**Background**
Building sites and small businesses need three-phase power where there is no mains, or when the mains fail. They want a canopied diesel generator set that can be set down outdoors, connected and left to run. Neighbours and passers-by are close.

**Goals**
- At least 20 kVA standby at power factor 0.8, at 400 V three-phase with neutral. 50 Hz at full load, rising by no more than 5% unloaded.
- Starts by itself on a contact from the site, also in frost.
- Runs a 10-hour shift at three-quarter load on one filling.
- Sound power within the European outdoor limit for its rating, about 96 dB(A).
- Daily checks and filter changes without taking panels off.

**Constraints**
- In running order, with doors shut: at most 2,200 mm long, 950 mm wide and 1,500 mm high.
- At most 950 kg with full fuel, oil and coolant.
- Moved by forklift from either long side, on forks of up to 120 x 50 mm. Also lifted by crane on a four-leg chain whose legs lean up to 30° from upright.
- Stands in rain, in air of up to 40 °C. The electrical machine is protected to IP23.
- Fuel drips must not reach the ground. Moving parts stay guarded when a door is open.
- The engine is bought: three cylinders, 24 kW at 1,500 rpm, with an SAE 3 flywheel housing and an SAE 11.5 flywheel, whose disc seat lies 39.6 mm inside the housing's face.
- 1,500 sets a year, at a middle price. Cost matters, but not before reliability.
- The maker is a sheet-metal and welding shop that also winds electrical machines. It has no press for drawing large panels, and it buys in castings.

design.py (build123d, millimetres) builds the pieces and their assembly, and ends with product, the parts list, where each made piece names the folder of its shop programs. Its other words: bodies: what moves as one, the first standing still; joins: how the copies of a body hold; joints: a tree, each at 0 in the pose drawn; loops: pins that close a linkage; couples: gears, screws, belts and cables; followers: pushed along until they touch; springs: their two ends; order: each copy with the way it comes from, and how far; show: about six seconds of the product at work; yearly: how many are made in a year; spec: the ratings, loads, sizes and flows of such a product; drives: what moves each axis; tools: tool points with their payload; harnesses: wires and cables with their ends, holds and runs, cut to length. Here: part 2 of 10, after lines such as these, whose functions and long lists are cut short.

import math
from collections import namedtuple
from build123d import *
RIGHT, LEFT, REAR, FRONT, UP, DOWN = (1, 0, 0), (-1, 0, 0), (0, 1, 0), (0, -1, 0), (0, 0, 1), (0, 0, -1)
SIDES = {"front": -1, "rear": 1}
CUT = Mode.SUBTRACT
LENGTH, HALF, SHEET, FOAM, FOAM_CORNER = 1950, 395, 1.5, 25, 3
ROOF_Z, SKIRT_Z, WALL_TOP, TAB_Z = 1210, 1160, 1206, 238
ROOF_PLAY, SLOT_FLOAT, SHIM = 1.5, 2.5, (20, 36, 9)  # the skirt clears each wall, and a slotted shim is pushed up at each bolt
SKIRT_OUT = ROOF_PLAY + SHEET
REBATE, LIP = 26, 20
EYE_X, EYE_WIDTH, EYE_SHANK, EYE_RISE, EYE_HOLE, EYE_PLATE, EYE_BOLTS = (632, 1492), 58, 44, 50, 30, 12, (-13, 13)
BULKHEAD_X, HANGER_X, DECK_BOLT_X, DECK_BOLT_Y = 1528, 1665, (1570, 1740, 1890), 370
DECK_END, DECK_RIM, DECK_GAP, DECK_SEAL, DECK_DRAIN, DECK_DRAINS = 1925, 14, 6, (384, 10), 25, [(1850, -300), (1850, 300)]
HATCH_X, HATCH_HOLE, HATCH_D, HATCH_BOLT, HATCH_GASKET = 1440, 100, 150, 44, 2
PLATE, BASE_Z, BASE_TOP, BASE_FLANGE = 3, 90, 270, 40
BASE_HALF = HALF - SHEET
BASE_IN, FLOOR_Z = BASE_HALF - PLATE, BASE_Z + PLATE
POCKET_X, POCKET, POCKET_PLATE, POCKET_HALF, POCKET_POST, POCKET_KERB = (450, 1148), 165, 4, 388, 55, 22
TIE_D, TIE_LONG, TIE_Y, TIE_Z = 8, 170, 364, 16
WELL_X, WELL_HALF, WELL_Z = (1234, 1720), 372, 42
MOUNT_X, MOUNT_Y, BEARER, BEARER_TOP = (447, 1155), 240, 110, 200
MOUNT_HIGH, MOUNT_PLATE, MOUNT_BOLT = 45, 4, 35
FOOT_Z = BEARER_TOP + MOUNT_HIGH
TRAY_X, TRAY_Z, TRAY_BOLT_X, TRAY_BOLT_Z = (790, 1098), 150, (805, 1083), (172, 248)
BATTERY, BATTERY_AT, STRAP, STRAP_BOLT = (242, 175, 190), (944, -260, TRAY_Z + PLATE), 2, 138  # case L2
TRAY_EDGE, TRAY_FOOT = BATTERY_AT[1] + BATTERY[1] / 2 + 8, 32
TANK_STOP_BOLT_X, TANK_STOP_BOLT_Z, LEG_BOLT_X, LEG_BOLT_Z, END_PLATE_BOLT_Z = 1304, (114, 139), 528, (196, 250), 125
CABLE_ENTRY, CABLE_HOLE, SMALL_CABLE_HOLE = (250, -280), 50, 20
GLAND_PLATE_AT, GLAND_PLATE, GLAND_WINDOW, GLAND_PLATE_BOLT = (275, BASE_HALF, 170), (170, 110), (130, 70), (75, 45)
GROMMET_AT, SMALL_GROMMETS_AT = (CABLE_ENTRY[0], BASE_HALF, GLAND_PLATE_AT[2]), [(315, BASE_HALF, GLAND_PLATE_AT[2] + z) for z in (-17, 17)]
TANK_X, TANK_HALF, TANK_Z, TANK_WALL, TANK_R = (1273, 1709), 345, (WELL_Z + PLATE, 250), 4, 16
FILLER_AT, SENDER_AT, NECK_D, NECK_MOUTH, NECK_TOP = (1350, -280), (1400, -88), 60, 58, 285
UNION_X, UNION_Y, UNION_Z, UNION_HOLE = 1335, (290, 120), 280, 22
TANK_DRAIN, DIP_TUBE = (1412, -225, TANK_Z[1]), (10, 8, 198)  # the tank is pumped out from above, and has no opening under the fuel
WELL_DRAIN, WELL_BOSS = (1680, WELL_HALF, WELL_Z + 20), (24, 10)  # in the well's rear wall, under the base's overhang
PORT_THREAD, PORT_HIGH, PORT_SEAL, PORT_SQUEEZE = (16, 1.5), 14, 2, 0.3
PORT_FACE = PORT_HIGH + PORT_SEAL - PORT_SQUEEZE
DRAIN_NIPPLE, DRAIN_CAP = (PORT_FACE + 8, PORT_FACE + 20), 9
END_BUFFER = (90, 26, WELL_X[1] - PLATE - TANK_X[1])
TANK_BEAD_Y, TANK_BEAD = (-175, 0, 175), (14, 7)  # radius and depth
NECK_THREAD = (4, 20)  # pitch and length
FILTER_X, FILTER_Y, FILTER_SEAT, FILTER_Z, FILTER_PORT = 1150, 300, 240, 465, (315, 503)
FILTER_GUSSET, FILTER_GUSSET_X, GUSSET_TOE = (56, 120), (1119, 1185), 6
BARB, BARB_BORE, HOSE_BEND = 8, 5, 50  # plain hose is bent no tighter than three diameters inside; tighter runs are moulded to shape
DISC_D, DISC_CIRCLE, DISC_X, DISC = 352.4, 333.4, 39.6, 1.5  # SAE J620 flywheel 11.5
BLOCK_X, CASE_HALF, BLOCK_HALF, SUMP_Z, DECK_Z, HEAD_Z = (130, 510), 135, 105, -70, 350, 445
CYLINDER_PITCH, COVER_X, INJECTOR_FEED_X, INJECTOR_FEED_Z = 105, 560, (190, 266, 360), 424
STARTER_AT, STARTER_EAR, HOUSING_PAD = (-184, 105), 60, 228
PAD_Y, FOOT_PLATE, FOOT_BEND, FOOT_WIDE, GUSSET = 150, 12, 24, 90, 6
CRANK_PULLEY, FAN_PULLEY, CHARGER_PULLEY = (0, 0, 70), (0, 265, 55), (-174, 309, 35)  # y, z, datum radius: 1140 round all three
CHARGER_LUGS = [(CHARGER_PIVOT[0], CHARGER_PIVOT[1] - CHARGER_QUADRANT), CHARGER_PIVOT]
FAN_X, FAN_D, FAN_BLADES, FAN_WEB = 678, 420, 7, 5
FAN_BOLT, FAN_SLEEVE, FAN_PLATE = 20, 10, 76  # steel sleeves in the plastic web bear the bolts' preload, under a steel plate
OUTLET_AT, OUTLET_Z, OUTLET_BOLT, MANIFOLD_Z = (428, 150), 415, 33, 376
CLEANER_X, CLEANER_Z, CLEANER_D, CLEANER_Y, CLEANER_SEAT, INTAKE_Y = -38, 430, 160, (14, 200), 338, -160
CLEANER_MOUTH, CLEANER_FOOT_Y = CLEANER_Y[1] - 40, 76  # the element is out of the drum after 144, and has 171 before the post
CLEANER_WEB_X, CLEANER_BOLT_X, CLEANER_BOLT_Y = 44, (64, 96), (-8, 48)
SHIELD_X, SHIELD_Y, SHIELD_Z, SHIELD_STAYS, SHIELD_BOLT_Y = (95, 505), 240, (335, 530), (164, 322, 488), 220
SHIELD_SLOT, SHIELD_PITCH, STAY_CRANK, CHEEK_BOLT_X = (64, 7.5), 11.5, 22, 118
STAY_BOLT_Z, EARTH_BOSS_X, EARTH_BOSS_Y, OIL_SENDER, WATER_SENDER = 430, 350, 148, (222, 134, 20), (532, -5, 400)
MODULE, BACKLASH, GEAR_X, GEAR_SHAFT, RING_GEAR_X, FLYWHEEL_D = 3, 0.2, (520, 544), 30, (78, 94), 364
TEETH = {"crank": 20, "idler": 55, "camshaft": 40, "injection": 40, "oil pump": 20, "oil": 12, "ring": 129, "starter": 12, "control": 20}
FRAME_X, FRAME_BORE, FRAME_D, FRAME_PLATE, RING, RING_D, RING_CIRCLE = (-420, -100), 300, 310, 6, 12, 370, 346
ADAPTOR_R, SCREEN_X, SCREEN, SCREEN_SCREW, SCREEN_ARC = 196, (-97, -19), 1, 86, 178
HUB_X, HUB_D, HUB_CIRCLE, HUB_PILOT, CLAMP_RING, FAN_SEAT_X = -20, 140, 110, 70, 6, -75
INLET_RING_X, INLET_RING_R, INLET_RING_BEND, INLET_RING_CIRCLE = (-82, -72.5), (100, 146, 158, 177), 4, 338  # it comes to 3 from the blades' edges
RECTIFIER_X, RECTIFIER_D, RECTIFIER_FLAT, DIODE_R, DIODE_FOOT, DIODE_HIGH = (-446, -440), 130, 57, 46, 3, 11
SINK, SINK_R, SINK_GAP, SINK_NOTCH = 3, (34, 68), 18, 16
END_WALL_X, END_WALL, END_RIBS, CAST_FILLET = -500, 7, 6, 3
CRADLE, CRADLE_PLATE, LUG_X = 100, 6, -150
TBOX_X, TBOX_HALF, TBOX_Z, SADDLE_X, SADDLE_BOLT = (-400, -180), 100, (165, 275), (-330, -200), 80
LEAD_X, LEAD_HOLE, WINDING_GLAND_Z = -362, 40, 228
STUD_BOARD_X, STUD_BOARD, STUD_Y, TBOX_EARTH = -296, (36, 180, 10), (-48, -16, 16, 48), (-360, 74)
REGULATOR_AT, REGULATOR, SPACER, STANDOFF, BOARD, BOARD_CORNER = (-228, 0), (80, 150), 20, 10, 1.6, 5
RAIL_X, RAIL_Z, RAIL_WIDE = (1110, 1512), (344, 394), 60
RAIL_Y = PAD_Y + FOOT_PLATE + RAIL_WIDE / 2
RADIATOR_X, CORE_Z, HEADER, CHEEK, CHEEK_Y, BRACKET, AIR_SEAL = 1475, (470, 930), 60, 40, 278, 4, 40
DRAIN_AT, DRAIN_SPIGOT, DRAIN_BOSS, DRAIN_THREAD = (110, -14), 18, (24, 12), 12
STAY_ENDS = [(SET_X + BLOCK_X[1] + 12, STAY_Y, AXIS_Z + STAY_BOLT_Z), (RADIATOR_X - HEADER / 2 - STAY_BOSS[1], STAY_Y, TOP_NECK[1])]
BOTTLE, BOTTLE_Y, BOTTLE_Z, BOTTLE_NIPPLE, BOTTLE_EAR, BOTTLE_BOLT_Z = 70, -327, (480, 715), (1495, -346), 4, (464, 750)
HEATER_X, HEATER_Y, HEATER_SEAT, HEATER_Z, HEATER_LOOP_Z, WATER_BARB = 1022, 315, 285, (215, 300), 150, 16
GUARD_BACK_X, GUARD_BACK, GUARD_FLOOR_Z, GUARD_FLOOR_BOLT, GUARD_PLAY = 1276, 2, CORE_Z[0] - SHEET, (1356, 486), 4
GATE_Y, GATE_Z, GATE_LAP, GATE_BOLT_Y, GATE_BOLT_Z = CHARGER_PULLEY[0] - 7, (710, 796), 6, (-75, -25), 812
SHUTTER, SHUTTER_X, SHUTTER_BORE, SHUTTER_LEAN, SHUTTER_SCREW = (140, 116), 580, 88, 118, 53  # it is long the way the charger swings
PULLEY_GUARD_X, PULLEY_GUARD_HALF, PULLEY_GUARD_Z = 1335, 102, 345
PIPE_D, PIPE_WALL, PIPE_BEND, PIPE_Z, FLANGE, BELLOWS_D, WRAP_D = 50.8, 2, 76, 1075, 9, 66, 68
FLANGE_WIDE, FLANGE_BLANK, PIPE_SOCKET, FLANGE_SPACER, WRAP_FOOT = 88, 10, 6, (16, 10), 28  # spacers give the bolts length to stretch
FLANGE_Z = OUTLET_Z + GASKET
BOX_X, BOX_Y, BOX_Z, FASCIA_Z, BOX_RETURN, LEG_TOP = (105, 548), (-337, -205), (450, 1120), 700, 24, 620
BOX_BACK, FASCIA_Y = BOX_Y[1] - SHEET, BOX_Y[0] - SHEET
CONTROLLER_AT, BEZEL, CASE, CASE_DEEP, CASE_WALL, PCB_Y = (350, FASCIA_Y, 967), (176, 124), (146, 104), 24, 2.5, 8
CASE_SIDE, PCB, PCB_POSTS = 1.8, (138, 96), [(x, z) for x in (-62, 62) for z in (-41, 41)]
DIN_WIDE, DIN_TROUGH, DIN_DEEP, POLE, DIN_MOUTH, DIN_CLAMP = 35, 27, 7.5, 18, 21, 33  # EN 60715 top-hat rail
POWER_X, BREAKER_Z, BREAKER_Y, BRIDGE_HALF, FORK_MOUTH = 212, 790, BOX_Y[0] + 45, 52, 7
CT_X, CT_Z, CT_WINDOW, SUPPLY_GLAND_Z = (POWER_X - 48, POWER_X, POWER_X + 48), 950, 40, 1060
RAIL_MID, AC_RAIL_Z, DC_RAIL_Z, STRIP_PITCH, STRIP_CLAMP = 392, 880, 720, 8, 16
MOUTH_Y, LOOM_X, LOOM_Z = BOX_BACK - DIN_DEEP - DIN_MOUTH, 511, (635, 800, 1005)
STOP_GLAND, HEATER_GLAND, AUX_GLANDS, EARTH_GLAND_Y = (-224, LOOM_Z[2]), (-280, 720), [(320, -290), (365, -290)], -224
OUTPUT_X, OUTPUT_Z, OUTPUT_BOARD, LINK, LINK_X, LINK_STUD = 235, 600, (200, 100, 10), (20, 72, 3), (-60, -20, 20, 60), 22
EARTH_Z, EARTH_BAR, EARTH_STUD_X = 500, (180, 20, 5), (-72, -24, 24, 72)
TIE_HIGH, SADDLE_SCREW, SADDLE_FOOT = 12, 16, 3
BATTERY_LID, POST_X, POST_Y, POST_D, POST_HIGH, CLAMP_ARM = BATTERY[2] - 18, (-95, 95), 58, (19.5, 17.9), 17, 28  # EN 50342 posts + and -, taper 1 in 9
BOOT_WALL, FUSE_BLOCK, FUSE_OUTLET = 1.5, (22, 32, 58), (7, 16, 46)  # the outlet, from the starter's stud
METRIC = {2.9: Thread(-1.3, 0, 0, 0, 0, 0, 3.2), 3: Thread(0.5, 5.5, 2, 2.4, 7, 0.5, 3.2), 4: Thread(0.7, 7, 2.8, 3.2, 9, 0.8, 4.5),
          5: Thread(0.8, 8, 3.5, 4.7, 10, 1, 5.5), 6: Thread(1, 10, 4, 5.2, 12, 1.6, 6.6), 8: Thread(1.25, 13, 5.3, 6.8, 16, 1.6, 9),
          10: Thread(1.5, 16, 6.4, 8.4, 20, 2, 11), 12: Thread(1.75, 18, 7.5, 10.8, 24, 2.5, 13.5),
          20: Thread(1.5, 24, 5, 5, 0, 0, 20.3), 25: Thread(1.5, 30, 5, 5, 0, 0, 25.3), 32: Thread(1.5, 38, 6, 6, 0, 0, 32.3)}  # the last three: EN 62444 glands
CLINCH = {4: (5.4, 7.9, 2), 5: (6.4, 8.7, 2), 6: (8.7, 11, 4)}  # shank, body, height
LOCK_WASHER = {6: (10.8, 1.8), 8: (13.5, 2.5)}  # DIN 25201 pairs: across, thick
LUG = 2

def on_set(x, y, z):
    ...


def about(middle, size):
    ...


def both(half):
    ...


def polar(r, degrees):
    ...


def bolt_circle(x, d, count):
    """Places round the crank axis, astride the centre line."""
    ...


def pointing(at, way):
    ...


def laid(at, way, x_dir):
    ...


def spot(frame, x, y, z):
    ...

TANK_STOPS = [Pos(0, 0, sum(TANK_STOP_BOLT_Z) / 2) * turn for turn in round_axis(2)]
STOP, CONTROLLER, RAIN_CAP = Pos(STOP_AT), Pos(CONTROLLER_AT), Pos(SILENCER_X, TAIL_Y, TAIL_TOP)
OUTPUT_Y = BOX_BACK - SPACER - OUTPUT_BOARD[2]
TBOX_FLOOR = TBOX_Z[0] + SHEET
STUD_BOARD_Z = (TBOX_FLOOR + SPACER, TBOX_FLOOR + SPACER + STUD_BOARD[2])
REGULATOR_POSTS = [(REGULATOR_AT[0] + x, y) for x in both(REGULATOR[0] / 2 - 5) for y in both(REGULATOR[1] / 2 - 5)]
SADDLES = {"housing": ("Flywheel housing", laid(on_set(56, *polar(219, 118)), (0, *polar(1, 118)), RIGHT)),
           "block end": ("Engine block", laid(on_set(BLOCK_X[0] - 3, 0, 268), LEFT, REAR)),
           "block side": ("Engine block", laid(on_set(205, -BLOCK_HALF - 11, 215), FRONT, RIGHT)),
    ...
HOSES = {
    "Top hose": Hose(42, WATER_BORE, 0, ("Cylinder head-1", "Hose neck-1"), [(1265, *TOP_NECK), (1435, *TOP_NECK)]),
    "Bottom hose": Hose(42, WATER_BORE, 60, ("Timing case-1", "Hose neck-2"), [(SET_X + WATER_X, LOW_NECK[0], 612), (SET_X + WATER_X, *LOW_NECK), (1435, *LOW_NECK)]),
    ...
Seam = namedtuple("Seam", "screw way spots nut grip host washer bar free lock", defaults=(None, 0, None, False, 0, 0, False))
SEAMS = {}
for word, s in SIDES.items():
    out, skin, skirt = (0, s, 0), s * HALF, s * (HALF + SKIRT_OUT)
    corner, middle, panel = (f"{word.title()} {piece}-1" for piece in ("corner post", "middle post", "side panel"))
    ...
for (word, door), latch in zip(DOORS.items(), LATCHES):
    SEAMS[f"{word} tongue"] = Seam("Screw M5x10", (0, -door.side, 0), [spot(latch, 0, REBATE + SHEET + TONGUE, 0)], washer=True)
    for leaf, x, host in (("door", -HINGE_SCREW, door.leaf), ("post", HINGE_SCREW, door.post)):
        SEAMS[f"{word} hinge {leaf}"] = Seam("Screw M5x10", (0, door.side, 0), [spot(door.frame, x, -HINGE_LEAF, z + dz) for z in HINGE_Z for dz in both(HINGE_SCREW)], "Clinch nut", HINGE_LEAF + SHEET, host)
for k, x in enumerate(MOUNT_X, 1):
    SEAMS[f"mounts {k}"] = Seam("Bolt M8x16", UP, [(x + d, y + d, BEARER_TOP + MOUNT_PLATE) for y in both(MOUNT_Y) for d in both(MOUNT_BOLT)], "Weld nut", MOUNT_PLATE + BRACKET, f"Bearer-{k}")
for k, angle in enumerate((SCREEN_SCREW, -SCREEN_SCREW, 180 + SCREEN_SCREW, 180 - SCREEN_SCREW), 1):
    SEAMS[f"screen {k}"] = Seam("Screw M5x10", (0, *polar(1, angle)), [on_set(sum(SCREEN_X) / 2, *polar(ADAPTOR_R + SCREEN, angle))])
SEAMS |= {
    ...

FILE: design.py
    "solenoid": Seam("Bolt M6x16", REAR, [on_set(185, BLOCK_HALF + 6, z) for z in (210, 250)]),
    **{f"shield {k}": Seam("Bolt M6x16", UP, [on_set(x - STAY_CRANK, SHIELD_BOLT_Y, SHIELD_Z[1])], "Clinch nut", SHEET + PLATE, f"Shield stay-{k}", True) for k, x in enumerate(SHIELD_STAYS, 1)},
    "shield cheek": Seam("Bolt M6x16", UP, [on_set(CHEEK_BOLT_X, y, SHIELD_Z[1]) for y in (150, SHIELD_BOLT_Y)], "Clinch nut", 2 * SHEET, "Shield cheek-1", True),
    **{f"{name} saddle": Seam("Screw M5x10", tuple(Plane(seat).z_dir), [spot(seat, SADDLE_SCREW, 0, SADDLE_FOOT)]) for name, (_, seat) in SADDLES.items()},
    "shield stays": Seam("Bolt M8x16", REAR, [on_set(x, BLOCK_HALF + PLATE, STAY_BOLT_Z) for x in SHIELD_STAYS]),
    "heater bracket": Seam("Bolt M6x12", DOWN, [(x, HEATER_SEAT - 24, BASE_Z) for x in about(HEATER_X, 64)], "Clinch nut", 2 * PLATE, "Heater bracket-1"),
    "site earth": Seam("Bolt M8x16", REAR, [(150, BASE_HALF, 150)], "Weld nut", PLATE, "Base pan-1", True),
    "gland plate": Seam("Bolt M6x16", REAR, [spot(Pos(GLAND_PLATE_AT), x, PLATE, z) for x in both(GLAND_PLATE_BOLT[0]) for z in both(GLAND_PLATE_BOLT[1])], "Clinch nut", 2 * PLATE, "Base pan-1", True),
    "tray feet": Seam("Bolt M6x12", DOWN, [(x, TRAY_EDGE + 18, BASE_Z) for x in about(BATTERY_AT[0], 200)], "Clinch nut", 2 * PLATE, "Battery tray-1"),
    "deck": Seam("Bolt M6x12", UP, [(x, y, BASE_TOP + SHEET) for x in DECK_BOLT_X for y in both(DECK_BOLT_Y)], "Clinch nut", SHEET + PLATE, "Base pan-1"),
    "hatch": Seam("Bolt M6x12", UP, [(HATCH_X + x, y, ROOF_Z + HATCH_GASKET + SHEET) for x in both(HATCH_BOLT) for y in both(HATCH_BOLT)], "Clinch nut", HATCH_GASKET + 2 * SHEET, "Roof-1"),
    "strap": Seam("Bolt M6x12", UP, [spot(Pos(BATTERY_AT), x, 0, STRAP) for x in both(STRAP_BOLT)], "Clinch nut", STRAP + PLATE, "Battery tray-1"),
    "alternator mounts": Seam("Bolt M12x20", UP, [(MOUNT_X[0], y, FOOT_Z + CRADLE_PLATE) for y in both(MOUNT_Y)]),
    "engine mounts": Seam("Bolt M12x25", UP, [(MOUNT_X[1], y, FOOT_Z + FOOT_PLATE) for y in both(MOUNT_Y)]),
    "filter bracket": Seam("Bolt M8x65", UP, [(x, RAIL_Y, RAIL_Z[1] + BRACKET) for x in about(MOUNT_X[1], 36)], "Nut", BRACKET + RAIL_Z[1] - RAIL_Z[0]),
    "radiator bearer": Seam("Bolt M8x65", UP, [(x, y, RAIL_Z[1] + BRACKET) for x in about(RADIATOR_X - 5, 44) for y in both(RAIL_Y)], "Nut", BRACKET + RAIL_Z[1] - RAIL_Z[0]),
    "stay head": Seam("Bolt M8x16", RIGHT, [spot(Pos(STAY_ENDS[0]), BRACKET, 0, 0)], washer=True),
    "stay tank": Seam("Bolt M8x20", LEFT, [spot(Pos(STAY_ENDS[1]), -BRACKET, 0, 0)], washer=True),
    "bottle": Seam("Bolt M6x16", LEFT, [(BULKHEAD_X - BOTTLE_EAR, BOTTLE_Y, z) for z in BOTTLE_BOLT_Z], "Clinch nut", BOTTLE_EAR + SHEET, "Bulkhead-1", True),
    "pulley guard": Seam("Bolt M6x12", DOWN, [(PULLEY_GUARD_X + 16, y, GUARD_FLOOR_Z - SHEET) for y in both(60)], "Clinch nut", 2 * SHEET, "Guard floor-1"),
    "gate": Seam("Bolt M6x12", LEFT, [(GUARD_BACK_X - SHEET, y, GATE_BOLT_Z) for y in GATE_BOLT_Y], "Clinch nut", SHEET + GUARD_BACK, "Front guard back-1"),
    "shutter": Seam("Screw M4x10", RIGHT, [on_set(SHUTTER_X + SHEET, CHARGER_PULLEY[0] + y, CHARGER_PULLEY[1] + z) for y, z in (polar(SHUTTER_SCREW, angle) for angle in (120, 265))]),
    "starter": Seam("Bolt M10x25", RIGHT, [on_set(BLOCK_X[0] + 10, STARTER_AT[0], STARTER_AT[1] + z) for z in both(STARTER_EAR)]),
    "charger": Seam("Bolt M8x25", RIGHT, [on_set(COVER_X + 12, *lug) for lug in CHARGER_LUGS], washer=True),
    "fan": Seam("Bolt M6x20", RIGHT, [on_set(FAN_X + FAN_WEB + PLATE, y, FAN_PULLEY[1] + z) for y in both(FAN_BOLT) for z in both(FAN_BOLT)], lock=True),
    "cleaner bracket": Seam("Bolt M8x16", UP, [on_set(x, y, HOUSING_PAD + BRACKET) for x in CLEANER_BOLT_X for y in CLEANER_BOLT_Y]),
    "cleaner": Seam("Bolt M8x16", DOWN, [on_set(CLEANER_X, y, CLEANER_SEAT - BRACKET) for y in about(CLEANER_FOOT_Y, 60)]),
    "exhaust": Seam("Bolt M8x35", UP, [on_set(OUTLET_AT[0] + x, OUTLET_AT[1] + y, FLANGE_Z + FLANGE + FLANGE_SPACER[1]) for x in both(OUTLET_BOLT) for y in both(OUTLET_BOLT)], lock=True),
    "discs": Seam("Bolt M10x20", LEFT, bolt_circle(DISC_X - 2 * DISC, DISC_CIRCLE, 8)),
    "hub": Seam("Bolt M10x25", RIGHT, bolt_circle(DISC_X + CLAMP_RING, HUB_CIRCLE, 8)),
    "frame": Seam("Bolt M8x25", LEFT, bolt_circle(FRAME_X[1] - RING, RING_CIRCLE, 8)),
    "inlet ring": Seam("Screw M5x10", RIGHT, bolt_circle(INLET_RING_X[0] + SHEET, INLET_RING_CIRCLE, 4)),
    "end bracket": Seam("Bolt M8x25", LEFT, bolt_circle(FRAME_X[0] - RING, RING_CIRCLE, 4)),
    "end cover": Seam("Screw M5x10", LEFT, bolt_circle(END_WALL_X - SCREEN, 240, END_RIBS)[::2]),
    "diodes": Seam("Screw M4x12", LEFT, [on_set(RECTIFIER_X[0] - SINK - DIODE_FOOT, y, z) for z in both(DIODE_R) for y in both(21)]),
    "terminal box": Seam("Bolt M6x12", UP, [on_set(x, y, TBOX_FLOOR) for x in SADDLE_X for y in both(SADDLE_BOLT)]),
    "stud board": Seam("Bolt M6x40", UP, [on_set(STUD_BOARD_X, y, STUD_BOARD_Z[1]) for y in both(78)], "Clinch nut", STUD_BOARD[2] + SPACER + SHEET, "Terminal box-1"),
    "winding studs": Seam("Stud M6x30", DOWN, [on_set(STUD_BOARD_X, y, STUD_BOARD_Z[0]) for y in STUD_Y], "Nut", STUD_BOARD[2]),
    "frame earth": Seam("Stud M6x20", DOWN, [on_set(*TBOX_EARTH, TBOX_Z[0])], "Nut", SHEET),
    "regulator": Seam("Screw M3x6", UP, [on_set(x, y, TBOX_Z[0] + STANDOFF + BOARD) for x, y in REGULATOR_POSTS]),
    "winding gland": Seam("Gland M32x12", LEFT, [on_set(TBOX_X[0], 0, WINDING_GLAND_Z)], "Gland nut", SHEET),
    "left box side": Seam("Bolt M6x12", LEFT, [(BOX_X[0] - PLATE, y, z) for y in (-305, -235) for z in (480, 595)], "Clinch nut", PLATE + SHEET, "Control box-1"),
    "right box side": Seam("Bolt M6x12", RIGHT, [(BOX_X[1] + PLATE, y, z) for y in (-305, -235) for z in (480, 595)], "Clinch nut", PLATE + SHEET, "Control box-1"),
    "fascia": Seam("Screw M5x10", FRONT, [(x, FASCIA_Y, z) for x in (BOX_X[0] + 14, BOX_X[1] - 14) for z in (FASCIA_Z + 30, BOX_Z[1] - 30)], "Clinch nut", 2 * SHEET, "Control box-1"),
    "terminal cover": Seam("Screw M5x10", FRONT, [(x, FASCIA_Y, z) for x in (BOX_X[0] + 14, BOX_X[1] - 14) for z in (BOX_Z[0] + 30, FASCIA_Z - 30)], "Clinch nut", 2 * SHEET, "Control box-1"),
    "controller": Seam("Screw M4x10", FRONT, [spot(CONTROLLER, x, -CASE_WALL, z) for x in both(82) for z in both(45)], "Clinch nut", CASE_WALL + SHEET, "Fascia-1"),
    "controller cover": Seam("Screw 2.9x13", REAR, [spot(CONTROLLER, x, PCB_Y + BOARD + 5, z) for x, z in PCB_POSTS]),
    "bridge": Seam("Screw M5x10", FRONT, [(POWER_X + x, BOX_BACK - SHEET, BREAKER_Z) for x in both(BRIDGE_HALF + 13)], "Clinch nut", 2 * SHEET, "Control box-1"),
    "breaker rail": Seam("Screw M5x10", FRONT, [(x, BREAKER_Y + DIN_DEEP - 1, BREAKER_Z) for x in about(POWER_X, 75)], "Clinch nut", 1 + SHEET, "Breaker bridge-1"),
    "relay rail": Seam("Screw M5x10", FRONT, [(x, BOX_BACK - 1, z) for z in (AC_RAIL_Z, DC_RAIL_Z) for x in about(RAIL_MID, 200)], "Clinch nut", 1 + SHEET, "Control box-1"),
    "transformers": Seam("Screw M4x10", FRONT, [(x, BOX_BACK - 3, CT_Z + z) for x in CT_X for z in both(24)], "Clinch nut", 3 + SHEET, "Control box-1"),
    "output board": Seam("Bolt M6x40", FRONT, [(x, OUTPUT_Y, OUTPUT_Z) for x in about(OUTPUT_X, 176)], "Clinch nut", OUTPUT_BOARD[2] + SPACER + SHEET, "Control box-1"),
    "output studs": Seam("Stud M8x40", REAR, [(OUTPUT_X + x, OUTPUT_Y + OUTPUT_BOARD[2], OUTPUT_Z - z) for z in both(LINK_STUD) for x in LINK_X], "Nut", OUTPUT_BOARD[2], bar=LINK[2], free=len(LINK_X)),
    "earth studs": Seam("Stud M6x30", REAR, [(OUTPUT_X + x, BOX_Y[1], EARTH_Z) for x in EARTH_STUD_X], "Nut", SHEET + EARTH_BAR[2]),
    "base earth": Seam("Stud M6x20", LEFT, [(BOX_X[0] - PLATE, -240, 380)], "Nut", PLATE),
    "engine earth": Seam("Bolt M8x16", FRONT, [on_set(EARTH_BOSS_X, -EARTH_BOSS_Y - LUG, 20)]),
    "supply gland": Seam("Gland M32x12", REAR, [(POWER_X, BOX_Y[1], SUPPLY_GLAND_Z)], "Gland nut", SHEET),
    "load gland": Seam("Gland M32x12", DOWN, [(*CABLE_ENTRY, BOX_Z[0])], "Gland nut", SHEET),
    "loom gland": Seam("Gland M25x10", RIGHT, [(BOX_X[1], MOUTH_Y, LOOM_Z[1])], "Gland nut", SHEET),
    "heater gland": Seam("Gland M25x10", RIGHT, [(BOX_X[1], *HEATER_GLAND)], "Gland nut", SHEET),
    "stop gland": Seam("Gland M20x10", LEFT, [(BOX_X[0], *STOP_GLAND)], "Gland nut", SHEET),
    "floor glands": Seam("Gland M20x10", DOWN, [(OUTPUT_X + EARTH_STUD_X[1], EARTH_GLAND_Y, BOX_Z[0]), *[(*at, BOX_Z[0]) for at in AUX_GLANDS]], "Gland nut", SHEET),
}
ROOF_SEAMS = [f"{side} {seam}" for side in SIDES for seam in ("roof corner", "roof end", "roof panel", "roof far end", "post eye", "panel eye")]
ROOF_BOLTS = [(at, SEAMS[name].way) for name in ROOF_SEAMS for at in SEAMS[name].spots]
ROOF_SHIMS = [laid(at, way, UP) * Pos(0, 0, -SKIRT_OUT) for at, way in ROOF_BOLTS]


def sizes_of(name):
    """Diameter and length in a fastener's name."""
    return [float(v) for v in name.split()[-1].lstrip("M").split("x")]


FASTENERS = {}  # piece: [(seam, place), ...]
for name, seam in SEAMS.items():
    d, way = sizes_of(seam.screw)[0], Vector(seam.way)
    for k, at in enumerate(map(Vector, seam.spots)):
        FASTENERS.setdefault(seam.screw, []).append((name, pointing(at + way * (LOCK_WASHER[d][1] if seam.lock else METRIC[d].washer_thick * seam.washer), way)))
        if seam.lock:
            FASTENERS.setdefault(f"Lock washer M{d:g}", []).append((name, pointing(at, way)))
        if seam.washer:
            FASTENERS.setdefault(f"Washer M{d:g}", []).append((name, pointing(at, way)))
        if seam.nut:
            FASTENERS.setdefault(f"{seam.nut} M{d:g}", []).append((name, pointing(at - way * seam.grip, -way)))
        if seam.screw.startswith("Stud"):  # a terminal: bar and lugs lie between the first nut and a second one with a spring washer, so no insulation bears the contact's force
            on_lugs = at - way * (seam.grip + METRIC[d].nut + seam.bar + LUG * (k < len(seam.spots) - seam.free))
            FASTENERS.setdefault(f"Terminal nut M{d:g}", []).append((name, pointing(on_lugs, -way)))


# ================================================================ Features, each used inside a BuildPart

def across(x):
    """The sketch plane (y, z) at x; it extrudes toward +x."""
    return Plane.YZ.offset(x)


def facing(y):
    """The sketch plane (x, z) at y; it extrudes toward -y."""
    return Plane.XZ.offset(-y)


def level(z):
    return Plane.XY.offset(z)


def block(x, y, z, r=0, along=None, mode=Mode.ADD):
    """A block between these spans, with radius r on its edges along one axis, or on all."""
    with BuildPart(mode=Mode.PRIVATE) as feature:
        with Locations(tuple(sum(span) / 2 for span in (x, y, z))):
            Box(*(abs(b - a) for a, b in (x, y, z)))
        if r:
            fillet(feature.edges().filter_by(along) if along else feature.edges(), r)
    add(feature.part, mode=mode)


def boss(at, way, d, length, mode=Mode.ADD):
    """A cylinder from a point, or from each of a list of points."""
    add([Solid.make_cylinder(d / 2, length, Plane(p, z_dir=way)) for p in (at if isinstance(at, list) else [at])], mode=mode)


def hexagon(at, way, flats, length):
    with BuildSketch(*[Plane(p, z_dir=way) for p in (at if isinstance(at, list) else [at])], mode=Mode.PRIVATE) as outline:
        RegularPolygon(flats / 2, 6, major_radius=False)
    extrude(outline.sketch, length)


def turned(profile, at=(0, 0, 0), way=RIGHT, mode=Mode.ADD):
    """A profile of (along, radius), revolved about the axis through a point."""
    with BuildSketch(Plane(at, x_dir=way, z_dir=Plane(at, z_dir=way).x_dir), mode=Mode.PRIVATE) as section:
        Polygon(*profile, align=None)
    revolve(section.sketch.faces(), Axis(at, way), mode=mode)


def tube(at, way, d, bore, length):
    turned([(0, bore / 2), (length, bore / 2), (length, d / 2), (0, d / 2)], at, way)


def pipe(path, d, bend, bore=0, mode=Mode.ADD):
    """A round section swept along straights and bends."""
    with BuildLine(mode=Mode.PRIVATE) as route:
        FilletPolyline(*path, radius=bend) if len(path) > 2 else Line(*path)
    with BuildSketch(Plane(path[0], z_dir=Vector(path[1]) - Vector(path[0])), mode=Mode.PRIVATE) as section:
        Circle(d / 2)
        if bore:
            Circle(bore / 2, mode=CUT)
    sweep(section.sketch.faces(), route.wire(), mode=mode)


def drilled(d, *points):
    """Drillings that meet, from each point to the next."""
    legs = [(Vector(a), Vector(b) - Vector(a)) for a, b in zip(points, points[1:])]
    add([Solid.make_cylinder(d / 2 - 0.1 * k, leg.length + d / 4, Plane(start, z_dir=leg)) for k, (start, leg) in enumerate(legs)], mode=CUT)


def spur_gear(name, span, module=MODULE):
    """Involute teeth of 20 degrees about the x axis; one tooth points along y."""
    pitch_r = module * TEETH[name] / 2
    base, root = polar(pitch_r, 20)[0], pitch_r - 1.25 * module
    involute = lambda r: math.tan(math.acos(base / r)) - math.acos(base / r)
    half = lambda r: math.degrees((math.pi * module / 2 - BACKLASH) / (2 * pitch_r) + involute(pitch_r) - involute(max(r, base)))
    left, right = ([polar(r, side * half(r)) for r in (root - 0.5, max(base, root + 0.5), pitch_r, pitch_r + module)] for side in both(1))
    with BuildSketch(mode=Mode.PRIVATE) as tooth:
        with BuildLine():
            Polyline(left[1], left[0], right[0], right[1])
            ThreePointArc(*right[1:])
            Line(right[3], left[3])
            ThreePointArc(*left[:0:-1])
        make_face()
    with BuildSketch(across(span[0]), mode=Mode.PRIVATE) as outline:
        Circle(root)
        with PolarLocations(0, TEETH[name]):
            add(tooth.sketch)
    extrude(outline.sketch, span[1] - span[0], RIGHT)


def wrapped(circles, grow=0):
    """The outline of a band drawn round circles (u, v, radius), which are listed anticlockwise."""
    pairs = list(zip(circles, circles[1:] + circles[:1]))
    normals = [math.degrees(math.atan2(b[1] - a[1], b[0] - a[0]) - math.acos((a[2] - b[2]) / math.dist(a[:2], b[:2]))) for a, b in pairs]
    rim = lambda c, angle: Vector(c[:2]) + Vector(polar(c[2] + grow, angle))
    with BuildSketch(mode=Mode.PRIVATE) as outline:
        with BuildLine():
            for (a, b), arrive, leave in zip(pairs, normals, normals[1:] + normals[:1]):
                Line(rim(a, arrive), rim(b, arrive))
                ThreePointArc(rim(b, arrive), rim(b, arrive + (leave - arrive) % 360 / 2), rim(b, leave))
        make_face()
    return outline.sketch


def folded(t, *flats, r=None):
    """Sheet of thickness t, from flats given by their outside spans (x, y, z). Each flat is bent, with inside radius r, from the
    first earlier one that it meets; where it meets others the corner stays open. A bend that ends inside a flat is relieved."""
    r, gap = r or t, 0.2
    flats = [[sorted(span) for span in flat] for flat in flats]
    thin = [min(range(3), key=lambda k: flat[k][1] - flat[k][0]) for flat in flats]
    room = lambda spans: Solid.make_box(*(abs(spans[k][1] - spans[k][0]) for k in range(3)), Plane(tuple(min(spans[k]) for k in range(3))))
    trims, bends = [[] for _ in flats], []
    for j, child in enumerate(flats):
        hung = False
        for i, parent in enumerate(flats[:j]):
            lap = [(max(a[0], b[0]), min(a[1], b[1])) for a, b in zip(parent, child)]
            if any(hi - lo < 1e-6 for lo, hi in lap):
                continue
            u, v = thin[i], thin[j]
            if u != v and hung:
                for k in (i, j):
                    trims[k].append(room([(lo - gap, hi + gap) for lo, hi in lap]))
            elif u != v:
                w = 3 - u - v
                inward = {u: math.copysign(1, sum(child[u]) - sum(lap[u])), v: math.copysign(1, sum(parent[v]) - sum(lap[v]))}
                reach = lambda depth: {k: (lap[k][way < 0], lap[k][way < 0] + way * depth) for k, way in inward.items()}
                zone = reach(r + t) | {w: lap[w][::-1]}
                axis = Plane(tuple(zone[k][1] for k in range(3)), z_dir=tuple(float(k == w) for k in range(3)))
                outer, inner = (Solid.make_cylinder(radius, lap[w][1] - lap[w][0], axis) for radius in (r + t, r))
                bends.append((room(zone), room(zone).cut(room(zone).cut(outer), inner)))
                reliefs = [room(reach(r + 1.5 * t) | {w: (end, end + way * t)}) for end, way in zip(lap[w], (-1, 1))]
                for k in (i, j):
                    trims[k] += [room(zone), *reliefs]
            hung = True
    faces = [room(flat).cut(*trim) if trim else room(flat) for flat, trim in zip(flats, trims)]
    arcs = [arc.cut(*(other for other, _ in bends if other is not zone)) if len(bends) > 1 else arc for zone, arc in bends]
    add([solid for shape in faces + arcs for solid in shape.solids()])


def tray(t, x, y, z, floor):
    """The flats of an open box with these outside spans, whose floor looks that way."""
    spans, k = [sorted(span) for span in (x, y, z)], [abs(v) for v in floor].index(1)
    wall = lambda axis, high: [(span[high], span[high] + (-t if high else t)) if n == axis else span for n, span in enumerate(spans)]
    return [wall(k, floor[k] > 0)] + [wall(axis, high) for axis in range(3) if axis != k for high in (False, True)]


def bores(seams, frame, size):
    add([Solid.make_cylinder(d / 2, depth + 0.5, Plane(frame.inverse() * pointing(Vector(at) + Vector(seam.way) * 0.5, -Vector(seam.way))))
         for seam in map(SEAMS.get, seams) for d, depth in [size(seam, *sizes_of(seam.screw))] for at in seam.spots], mode=CUT)


def clearance_holes(*seams, frame=Pos()):
    bores(seams, frame, lambda seam, d, length: (METRIC[d].clear, seam.grip or length))


def slotted_holes(*seams):
    """Level slots in an upright sheet, which give the seams' screws SLOT_FLOAT each way."""
    for seam in map(SEAMS.get, seams):
        d, length = sizes_of(seam.screw)
        with BuildSketch(*[Plane(at, x_dir=UP, z_dir=seam.way) for at in seam.spots], mode=Mode.PRIVATE) as slots:
            SlotOverall(d + 2 * SLOT_FLOAT, d + 1, rotation=90)
        extrude(slots.sketch, -length, mode=CUT)


def nut_holes(*seams, frame=Pos()):
    """The seats of the seams' clinch nuts, or the holes under their weld nuts."""
    bores(seams, frame, lambda seam, d, length: (CLINCH[d][0] if seam.nut == "Clinch nut" else METRIC[d].clear, seam.grip))


def tapped_holes(*seams, frame=Pos(), past=0):
    """Threads that run two pitches past the screws' tips, or `past` mm more."""
    bores(seams, frame, lambda seam, d, length: (d, length + 2 * METRIC[d].pitch + past))


def blind_holes(*seams, frame=Pos()):
    """Tapped holes in a made piece, with three pitches of core hole under the thread."""
    tapped_holes(*seams, frame=frame)
    bores(seams, frame, lambda seam, d, length: (core_drill(d), length + 5 * METRIC[d].pitch))


def core_drill(d):
    return round(d - METRIC[d].pitch + 0.01, 1)


def root_of(part, axis, at, size):
    """The edges at that place on the axis which lie on the outline of a wall of this size."""
    reach = lambda edge: [abs(v) for v, along in zip(edge @ 0.5, axis.direction) if not along]
    return [edge for face in part.faces().filter_by(axis).filter_by_position(axis, at - 0.01, at + 0.01) for wire in face.wires()
            if abs(2 * max(reach(edge)[0] for edge in wire.edges()) - size[0]) < 0.1 for edge in wire.edges()]


def ring_sketch(plane, d, bore):
    with BuildSketch(plane, mode=Mode.PRIVATE) as ring:
        Circle(d / 2)
        Circle(bore / 2, mode=CUT)
    return ring.sketch


# ================================================================ Base

def make_base_pan():
    run = (2 * SHEET, LENGTH - 2 * SHEET)
    ends = [BASE_FLANGE + 4, *[end for x in EYE_X for end in about(x, EYE_SHANK + 2)], LENGTH - BASE_FLANGE - 4]  # the flanges part for the lifting arches
    with BuildPart() as pan:
        folded(PLATE, (run, both(BASE_HALF), (BASE_Z, FLOOR_Z)),
               *[(run, (s * BASE_HALF, s * BASE_IN), (BASE_Z, BASE_TOP)) for s in both(1)],
               *[(top, (s * BASE_HALF, s * (BASE_HALF - BASE_FLANGE)), (BASE_TOP - PLATE, BASE_TOP)) for s in both(1) for top in zip(ends[::2], ends[1::2])])
        block((WELL_X[0] + PLATE, WELL_X[1] - PLATE), both(WELL_HALF - PLATE), (BASE_Z, FLOOR_Z), 4, Axis.Z, CUT)
        for x in EYE_X:
            block(about(x, EYE_SHANK), both(HALF), (BASE_TOP - 2.5 * PLATE, BASE_TOP), mode=CUT)
        block(about(GLAND_PLATE_AT[0], GLAND_WINDOW[0]), (BASE_IN, BASE_HALF), about(GLAND_PLATE_AT[2], GLAND_WINDOW[1]), 10, Axis.Y, CUT)
        boss([(*at, BASE_Z) for at in DECK_DRAINS], UP, DECK_DRAIN + 5, PLATE, CUT)
        nut_holes("deck", "site earth", "gland plate", *[f"{side} {foot} foot" for side in SIDES for foot in ("corner", "panel")])
        clearance_holes("tray", "tray feet", "leg", "heater bracket", *[f"{side} {seam}" for side in SIDES for seam in ("end plate", "tank stop", "post foot", "jamb foot")])
    return pan.part


def base_end(x, way, *cheeks):
    folded(PLATE, ((x, x + way * PLATE), both(BASE_IN), (FLOOR_Z, BASE_TOP)),
           ((x, x + way * BASE_FLANGE), both(BASE_IN), (BASE_TOP - PLATE, BASE_TOP)), *cheeks)
    boss([(x, y, FLOOR_Z) for y in both(BASE_IN)], (way, 0, 0), 2 * PLATE + 1, PLATE, CUT)


def make_base_end_plate():
    with BuildPart() as plate:
        base_end(SHEET, 1, *[((SHEET, BASE_FLANGE), (s * BASE_IN, s * (BASE_IN - PLATE)), (104, 232)) for s in both(1)])
        nut_holes(*[f"{side} {seam}" for side in SIDES for seam in ("corner end foot", "end plate")])
    return plate.part


def make_base_far_plate():
    with BuildPart() as plate:
        base_end(LENGTH - SHEET, -1)
    return plate.part


def make_tank_well():  # welded tight all round, so that it keeps what leaks inside the canopy
    with BuildPart() as well:
        folded(PLATE, *tray(PLATE, WELL_X, both(WELL_HALF), (WELL_Z, BASE_Z), DOWN))
        boss(WELL_DRAIN, FRONT, METRIC[DRAIN_THREAD].clear, PLATE, CUT)
    return well.part


def make_well_boss():  # tapped for the well's drain plug
    return plain_sleeve(WELL_BOSS[0], DRAIN_THREAD, WELL_BOSS[1])

def make_fork_pocket():
    with BuildPart() as pocket:
        folded(POCKET_PLATE, *tray(POCKET_PLATE, about(0, POCKET), both(POCKET_HALF), (0, BASE_Z), DOWN)[:3])
        block(both(POCKET), both(POCKET_HALF - POCKET_POST), (POCKET_KERB, 2 * BASE_Z), 5, Axis.X, CUT)
        boss([(-POCKET / 2, y, TIE_Z) for y in both(TIE_Y)], RIGHT, TIE_D + 0.2, POCKET, CUT)
    return pocket.part


def make_pocket_tie():
    with BuildPart() as tie:
        Cylinder(TIE_D / 2, TIE_LONG, rotation=(0, 90, 0))
    return tie.part


def make_bearer():
    with BuildPart() as bearer:
        folded(BRACKET, *tray(BRACKET, about(0, BEARER), both(BASE_IN - 4), (FLOOR_Z, BEARER_TOP), UP)[:3])
        nut_holes("mounts 1", frame=Pos(MOUNT_X[0], 0, 0))
    return bearer.part


def make_tank_stop():
    with BuildPart() as stop:
        folded(PLATE, *tray(PLATE, (TANK_X[0] - END_BUFFER[2] - PLATE, TANK_STOP_BOLT_X + 14), (-BASE_IN, 110 - TANK_HALF), both(26), LEFT)[:2])
        nut_holes("front tank stop", frame=TANK_STOPS[0])
    return stop.part


def make_heater_bracket():
    wide = about(HEATER_X, 116)
    with BuildPart() as bracket:
        folded(PLATE, (wide, (HEATER_SEAT - PLATE, HEATER_SEAT), (FLOOR_Z, BASE_TOP)), (wide, (HEATER_SEAT - 40, HEATER_SEAT), (FLOOR_Z, FLOOR_Z + PLATE)))
        block((HEATER_X - 6, HEATER_X + 44), about(HEATER_SEAT, 10), about(HEATER_LOOP_Z, 44), 12, Axis.Y, CUT)  # for the hose
        nut_holes("heater", "heater bracket")
    return bracket.part


def make_battery_tray():  # its back is bolted to the base's wall, and the leg at its inner edge to the floor
    edge = (TRAY_EDGE - PLATE, TRAY_EDGE)
    with BuildPart() as shelf:
        folded(PLATE, (TRAY_X, (-BASE_IN, TRAY_EDGE), (TRAY_Z, TRAY_Z + PLATE)), (TRAY_X, (-BASE_IN, PLATE - BASE_IN), (TRAY_Z, 262)),
               (TRAY_X, edge, (FLOOR_Z, TRAY_Z + PLATE)), (TRAY_X, (edge[0], TRAY_EDGE + TRAY_FOOT), (FLOOR_Z, FLOOR_Z + PLATE)))
        nut_holes("tray", "tray feet", "strap")
    return shelf.part


def make_battery_strap():
    half, top, wide = BATTERY[0] / 2 + STRAP, BATTERY_LID + STRAP, both(15)
    arms = tray(STRAP, wide, both(BATTERY[1] / 2 + STRAP), (top - 24, top), UP)
    with BuildPart() as strap:
        folded(STRAP, *tray(STRAP, both(half), wide, (0, top), UP)[:3], arms[0], *arms[3:],
               *[((s * (half - STRAP), s * (STRAP_BOLT + 12)), wide, (0, STRAP)) for s in both(1)], r=2.5)
        clearance_holes("strap", frame=Pos(BATTERY_AT))
    return strap.part


def battery_post(d, at, mode=Mode.ADD):
    turned([(0, 0), (POST_HIGH, 0), (POST_HIGH, (d - POST_HIGH / 9) / 2), (0, d / 2)], at, UP, mode)


def post_clamp(d):
    top = POST_HIGH - 1
    with BuildPart() as clamp:
        boss((0, 0, 1), UP, 29, top - 1)
        block((-25, CLAMP_ARM + 10), both(9), (1, top), 4, Axis.Z)
        block((-26, 0), both(1), (0, top), mode=CUT)
        boss((-18, -17, 8.5), REAR, 6, 30)
        hexagon([(-18, y, 8.5) for y in (-14, 9)], REAR, 10, 5)
        boss((CLAMP_ARM, 0, top), UP, 8, 12)
        hexagon((CLAMP_ARM, 0, top + LUG), UP, 13, 6.5)
        battery_post(d, (0, 0, 0), CUT)
    return clamp.part


def make_plus_clamp():
    return post_clamp(POST_D[0])


def make_minus_clamp():
    return post_clamp(POST_D[1])


def boot(rooms, top, flats, nut, turn=0):
    """A rubber hood over these rooms, given as (x, y) spans about a stud on the z axis. It is open below and toward -y, and its socket grips the stud's nut."""
    for x, y in rooms:
        block((x[0] - BOOT_WALL, x[1] + BOOT_WALL), (y[0] - BOOT_WALL, y[1] + BOOT_WALL), (0, top + BOOT_WALL), 3, Axis.Z)
    for x, y in rooms:
        block(x, y, (0, top), 1.5, Axis.Z, CUT)
    tunnel, (mouth, _) = rooms[-1]
    block(tunnel, about(mouth, 4 * BOOT_WALL), (0, top), mode=CUT)
    boss((0, 0, nut), UP, flats + 6, top - nut)
    with BuildSketch(level(nut), mode=Mode.PRIVATE) as socket:
        RegularPolygon(flats / 2, 6, major_radius=False, rotation=turn)
    extrude(socket.sketch, top - nut, mode=CUT)


def make_plus_boot():  # over clamp, pinch bolt, stud and lug
    with BuildPart() as hood:
        boot([((-CLAMP_ARM - 26, 11), (-18, 16)), (both(11), (-38, 0))], POST_HIGH + 12, 13, POST_HIGH + 4)
    return hood.part


def make_stud_boot():  # over the charging alternator's stud and lug
    with BuildPart() as hood:
        boot([(both(10), (-26, 10))], 18, 10, 9, 90)
    return hood.part


def make_feed_fuses():  # on the starter's stud, which its hood covers; its captive nut clamps the battery cable's lug
    (thick, wide, high), x = FUSE_BLOCK, FUSE_OUTLET[0]
    with BuildPart() as holder:
        block(about(x, thick), both(wide / 2), (-13, high), 3, Axis.X)
        block((x - thick / 2 - 1, x + thick / 2), (-40, 0), both(13), 3, Axis.Y)
        block((-thick, 14), (-40, wide / 2 - BOOT_WALL), both(13 - BOOT_WALL), mode=CUT)
        tube((LUG, 0, 0), RIGHT, 12, 8, 14 - LUG)
        hexagon((x + thick / 2, 0, 0), RIGHT, METRIC[8].flats, 6)
        boss((0, 0, 0), RIGHT, 8, 17, CUT)
    return holder.part


def make_battery():
    lid = BATTERY_LID
    with BuildPart() as battery:
        block(about(0, BATTERY[0] - 6), about(0, BATTERY[1] - 6), (0, lid - 20), 8, Axis.Z)
        block(about(0, BATTERY[0]), about(0, BATTERY[1]), (lid - 24, lid), 4)
        for x, d in zip(POST_X, POST_D):
            battery_post(d, (x, POST_Y, lid))
        boss([(36 * k - 90, -45, lid) for k in range(6)], DOWN, 22, 1, CUT)
    return battery.part


def make_gland_plate():  # it comes off to be opened out for the glands of armoured cable
    x, y, z = GLAND_PLATE_AT
    with BuildPart() as plate:
        block(about(x, GLAND_PLATE[0]), (y, y + PLATE), about(z, GLAND_PLATE[1]), 6, Axis.Y)
        boss(GROMMET_AT, REAR, CABLE_HOLE, PLATE, CUT)
        boss(SMALL_GROMMETS_AT, REAR, SMALL_CABLE_HOLE, PLATE, CUT)
        clearance_holes("gland plate")
    return plate.part


def membrane_grommet(hole):
    """It is shut until the installer pierces it for his cable."""
    r = hole / 2
    with BuildPart() as grommet:
        turned([(-3, 0), (-3, r + 4), (0, r + 4), (0, r), (PLATE, r), (PLATE, r + 2), (PLATE + 3, r), (PLATE + 3, r - 4), (-2, r - 4), (-2, 0)], way=UP)
    return grommet.part


def make_cable_grommet():  # for the load cable
    return membrane_grommet(CABLE_HOLE)


def make_small_grommet():  # for the 230 V supply and the remote start lead
    return membrane_grommet(SMALL_CABLE_HOLE)


def make_mount_plate():
    with BuildPart() as plate:
        with BuildSketch():
            RectangleRounded(94, 94, 8)
            with Locations(*[(d, d) for d in both(MOUNT_BOLT)]):
                Circle(METRIC[8].clear / 2, mode=CUT)
        extrude(amount=MOUNT_PLATE)
    return plate.part


def make_mount_rubber():
    with BuildPart() as rubber:
        turned([(MOUNT_PLATE, 0), (MOUNT_PLATE, 37), (14, 33), (30, 32), (MOUNT_HIGH - 5, 35), (MOUNT_HIGH - 5, 12), (24, 12), (24, 0)], way=UP)
    return rubber.part


def make_mount_cap():
    with BuildPart() as cap:
        turned([(24, 6), (24, 12), (MOUNT_HIGH - 5, 12), (MOUNT_HIGH - 5, 37), (MOUNT_HIGH - 2, 37), (MOUNT_HIGH, 35), (MOUNT_HIGH, 6)], way=UP)
    return cap.part


# ================================================================ Fuel

def tank_form(inset):
    """The tank as it is moulded, shut, or its room `inset` further in. Three beads stiffen it."""
    (r, deep), size = TANK_BEAD, [span[1] - span[0] for span in (TANK_X, TANK_Z)]
    with BuildPart(mode=Mode.PRIVATE) as form:
        block(*[(low + inset, high - inset) for low, high in (TANK_X, both(TANK_HALF), TANK_Z)], TANK_R - inset)
        for y in TANK_BEAD_Y:
            with BuildSketch(facing(y), mode=Mode.PRIVATE) as girth:
                with Locations((sum(TANK_X) / 2, sum(TANK_Z) / 2)):
                    RectangleRounded(*(v + 2 * (r - deep) for v in size), TANK_R + r - deep)
            with BuildSketch(across(sum(TANK_X) / 2)):
                with Locations((y, TANK_Z[1] + r - deep)):
                    Circle(r + inset)
            sweep(path=girth.sketch.wire(), mode=CUT)
        half = math.sqrt((r + inset) ** 2 - (r + inset - deep) ** 2)
        fillet([edge for edge in form.edges() if edge.bounding_box().size.Y < 0.01 and any(abs(abs(edge.center().Y - y) - half) < 0.01 for y in TANK_BEAD_Y)], 10 - inset)
    return form.part


def make_fuel_tank():
    with BuildPart() as tank:
        add(tank_form(0))
        add(tank_form(TANK_WALL), mode=CUT)
        boss([(*at, TANK_Z[1]) for at in (FILLER_AT, SENDER_AT)], DOWN, NECK_MOUTH, TANK_WALL, CUT)
        boss([(UNION_X, y, TANK_Z[1]) for y in UNION_Y], DOWN, UNION_HOLE, TANK_WALL, CUT)
        boss(TANK_DRAIN, DOWN, UNION_HOLE, TANK_WALL, CUT)
    return tank.part


def flash_trap(tongue):
    """The groove round a spin-welded tongue of this radius."""
    return [(0.4, tongue + 0.02), (1, tongue + 0.7), (1, tongue + 1.5), (0, tongue + 2.5)]


def make_tank_neck():  # spin-welded onto the tank, with a tongue in its hole
    high, r, tongue = NECK_TOP - TANK_Z[1], NECK_D / 2, NECK_MOUTH / 2
    with BuildPart() as neck:
        turned([(-3, r - 3.35), (-3, tongue - 0.1), (0, tongue), *flash_trap(tongue), (0, r + 9), (3, r + 9), (3, r + 2), (4.5, r + 0.3), (high - NECK_THREAD[1], r), (high - 1, r), (high, r - 1), (high, r - 4)], way=UP)
    return neck.part


def neck_cap():
    turned([(-18, NECK_D / 2), (0, NECK_D / 2), (0, 0), (5, 0), (5, 33), (2, 36), (-18, 36)], way=UP)
    with PolarLocations(36, 8):
        boss((0, 0, -18), UP, 7, 19)


def make_fuel_cap():
    with BuildPart() as cap:
        neck_cap()
        block(both(28), both(5), (4, 16), 3)
    return cap.part


def make_level_sender():
    with BuildPart() as sender:
        neck_cap()
        boss((0, 0, 0), DOWN, 12, 225)
        boss((0, 0, -120), DOWN, 36, 28)
        block(both(12), both(9), (4, 20), 2, Axis.Z)
    return sender.part


def make_tank_boss():  # spin-welded onto the tank, like its necks, with a moulded thread
    bore, tongue = PORT_THREAD[0] / 2, UNION_HOLE / 2
    with BuildPart() as port:
        turned([(-3, bore), (-3, tongue - 0.1), (0, tongue), *flash_trap(tongue), (0, 18), (3, 18), (3, 14), (4.5, 12.3), (PORT_HIGH, 12), (PORT_HIGH, bore)], way=UP)
    return port.part


def make_port_seal():
    with BuildPart() as seal:
        tube((0, 0, PORT_FACE), DOWN, 24, PORT_THREAD[0], PORT_SEAL)
    return seal.part


def port_plug():
    """The thread, flange and hexagon of what is screwed into a tank boss."""
    turned([(2, 0), (2, PORT_THREAD[0] / 2), (PORT_FACE, PORT_THREAD[0] / 2), (PORT_FACE, 12), (PORT_FACE + 2, 12), (PORT_FACE + 2, 0)], way=UP)
    hexagon((0, 0, PORT_FACE + 2), UP, 19, 6)


def make_tank_union():
    rise = UNION_Z - TANK_Z[1]
    with BuildPart() as union:
        port_plug()
        turned([(-190, 0), (-190, 4), (3, 4), (3, 7), (rise + 7, 7), (rise + 7, 0)], way=UP)
        boss((0, 0, rise), LEFT, BARB, 32)
        boss((0, 0, rise), LEFT, 5, 32, CUT)
        boss((0, 0, rise + 3), DOWN, 6, 230, CUT)
    return union.part


def make_tank_drain():  # a dip tube to 3 above the tank's floor, with a nipple for a hand pump's hose
    d, bore, length = DIP_TUBE
    with BuildPart() as drain:
        port_plug()
        boss((0, 0, DRAIN_NIPPLE[0]), UP, PORT_THREAD[0], DRAIN_NIPPLE[1] - DRAIN_NIPPLE[0])
        boss((0, 0, -length), UP, d, length + PORT_FACE)
        boss((0, 0, -length), UP, bore, length + DRAIN_NIPPLE[1], CUT)
    return drain.part


def make_drain_cap():
    with BuildPart() as cap:
        hexagon((0, 0, -DRAIN_CAP), UP, 19, DRAIN_CAP + 3)
        boss((0, 0, 0), DOWN, PORT_THREAD[0], DRAIN_CAP, CUT)
    return cap.part


def make_tank_pad():
    with BuildPart() as pad:
        with BuildSketch():
            Rectangle(140, 60)
        extrude(amount=BASE_TOP - TANK_Z[1])
    return pad.part


def make_tank_buffer():
    with BuildPart() as buffer:
        with BuildSketch():
            Rectangle(300, 26)
        extrude(amount=WELL_HALF - PLATE - TANK_HALF)
    return buffer.part


def make_end_buffer():  # it leaves the tank room to vary and to swell
    return lining(*END_BUFFER)


def make_filter_bracket():
    wide = about(FILTER_X + 2, 76)
    with BuildPart() as bracket:
        folded(BRACKET, (wide, (RAIL_Y - 16, FILTER_SEAT), (RAIL_Z[1], RAIL_Z[1] + BRACKET)), (wide, (FILTER_SEAT - BRACKET, FILTER_SEAT), (RAIL_Z[1], 560)))
        clearance_holes("filter bracket", "filter head")
    return bracket.part


def bracket_web(reach, high):
    """A web for the inside of a bracket's bend, from the corner of its two faces."""
    with BuildPart() as web:
        with BuildSketch(facing(0)):
            Polygon((GUSSET_TOE, 0), (reach, 0), (reach, GUSSET_TOE), (GUSSET_TOE, high), (0, high), (0, GUSSET_TOE), align=None)
        extrude(amount=PLATE / 2, both=True)
    return web.part


def make_filter_gusset():
    return bracket_web(*FILTER_GUSSET)


def make_fuel_filter_head():
    back, port = FILTER_SEAT - FILTER_Y, (FILTER_PORT[0] - FILTER_Y, FILTER_PORT[1] - FILTER_Z)
    with BuildPart() as head:
        turned([(-14, 0), (-14, 8), (0, 8), (0, 44), (8, 44), (20, 34), (20, 0)], way=UP)
        block(both(34), (back + 2, 32), (18, 58), 5)
        block(both(36), (back, back + 12), (30, 92), 8, Axis.Y)
        with GridLocations(22, 0, 3, 1):
            block(both(8), (-42, -6), (46, 60), 3, Axis.Z, CUT)
        hexagon([(x, 14, 58) for x in both(16)], UP, 14, 7)
        hexagon((-40, *port), RIGHT, 19, 80)
        boss((-60, *port), RIGHT, BARB, 120)
        drilled(BARB_BORE, (-60, *port), (-20, *port), (-20, port[0], 0))
        drilled(BARB_BORE, (60, *port), (20, *port), (0, 0, 12), (0, 0, -14))
        clearance_holes("filter head", frame=Pos(FILTER_X, FILTER_Y, FILTER_Z))
    return head.part


def filter_can(d, length):
    r = d / 2
    turned([(0, 8), (0, r - 3), (2, r + 1), (8, r + 1), (9, r), (length - 12, r), (length - 4, r - 4), (length, r - 12), (length, 0), (length - 16, 0), (length - 16, 8)], way=DOWN)
    turned([(6, 14), (6, r - 2), (length - 12, r - 2), (length - 12, r - 7), (16, r - 7), (16, 14)], way=DOWN, mode=CUT)  # round the element
    turned([(0, 20), (0, 29), (2, 29), (2, 20)], way=DOWN, mode=CUT)
    boss([(*polar(24.5, 60 * k), 0) for k in range(6)], DOWN, 6, 8, CUT)


def make_fuel_filter():
    with BuildPart() as can:
        filter_can(94, 140)
        boss((0, 0, -140), DOWN, 22, 18)
    return can.part


def hose(name):
    with BuildPart() as run:
        pipe(HOSES[name].path, HOSES[name].d, HOSES[name].bend, HOSES[name].bore)
    return run.part


def hose_clip(d):
    wide = 9 if d < 30 else 12  # DIN 3017
    with BuildPart() as clip:
        extrude(ring_sketch(Plane.XY, d + 1.6, d), wide)
        block(both(7), (d / 2 + 0.3, d / 2 + 6), (0, wide), 2, Axis.X)
    return clip.part


# ================================================================ Canopy

def deep(side, outer, inner):
    """The span in y between two depths under a long wall's outer face."""
    return (side * (HALF - outer), side * (HALF - inner))


def wall_face(side, x):
    return (x, deep(side, 0, SHEET), (TAB_Z, WALL_TOP))


def jamb(side, x, way):
    """A post's edge at x: the leg that turns in, and the lip that a door on that side of it seals on."""
    return [((x, x - way * SHEET), deep(side, 0, REBATE + SHEET), (BASE_TOP, WALL_TOP)),
            ((x - way * SHEET, x + way * LIP), deep(side, REBATE, REBATE + SHEET), (BASE_TOP + SHEET, SKIRT_Z - SHEET))]
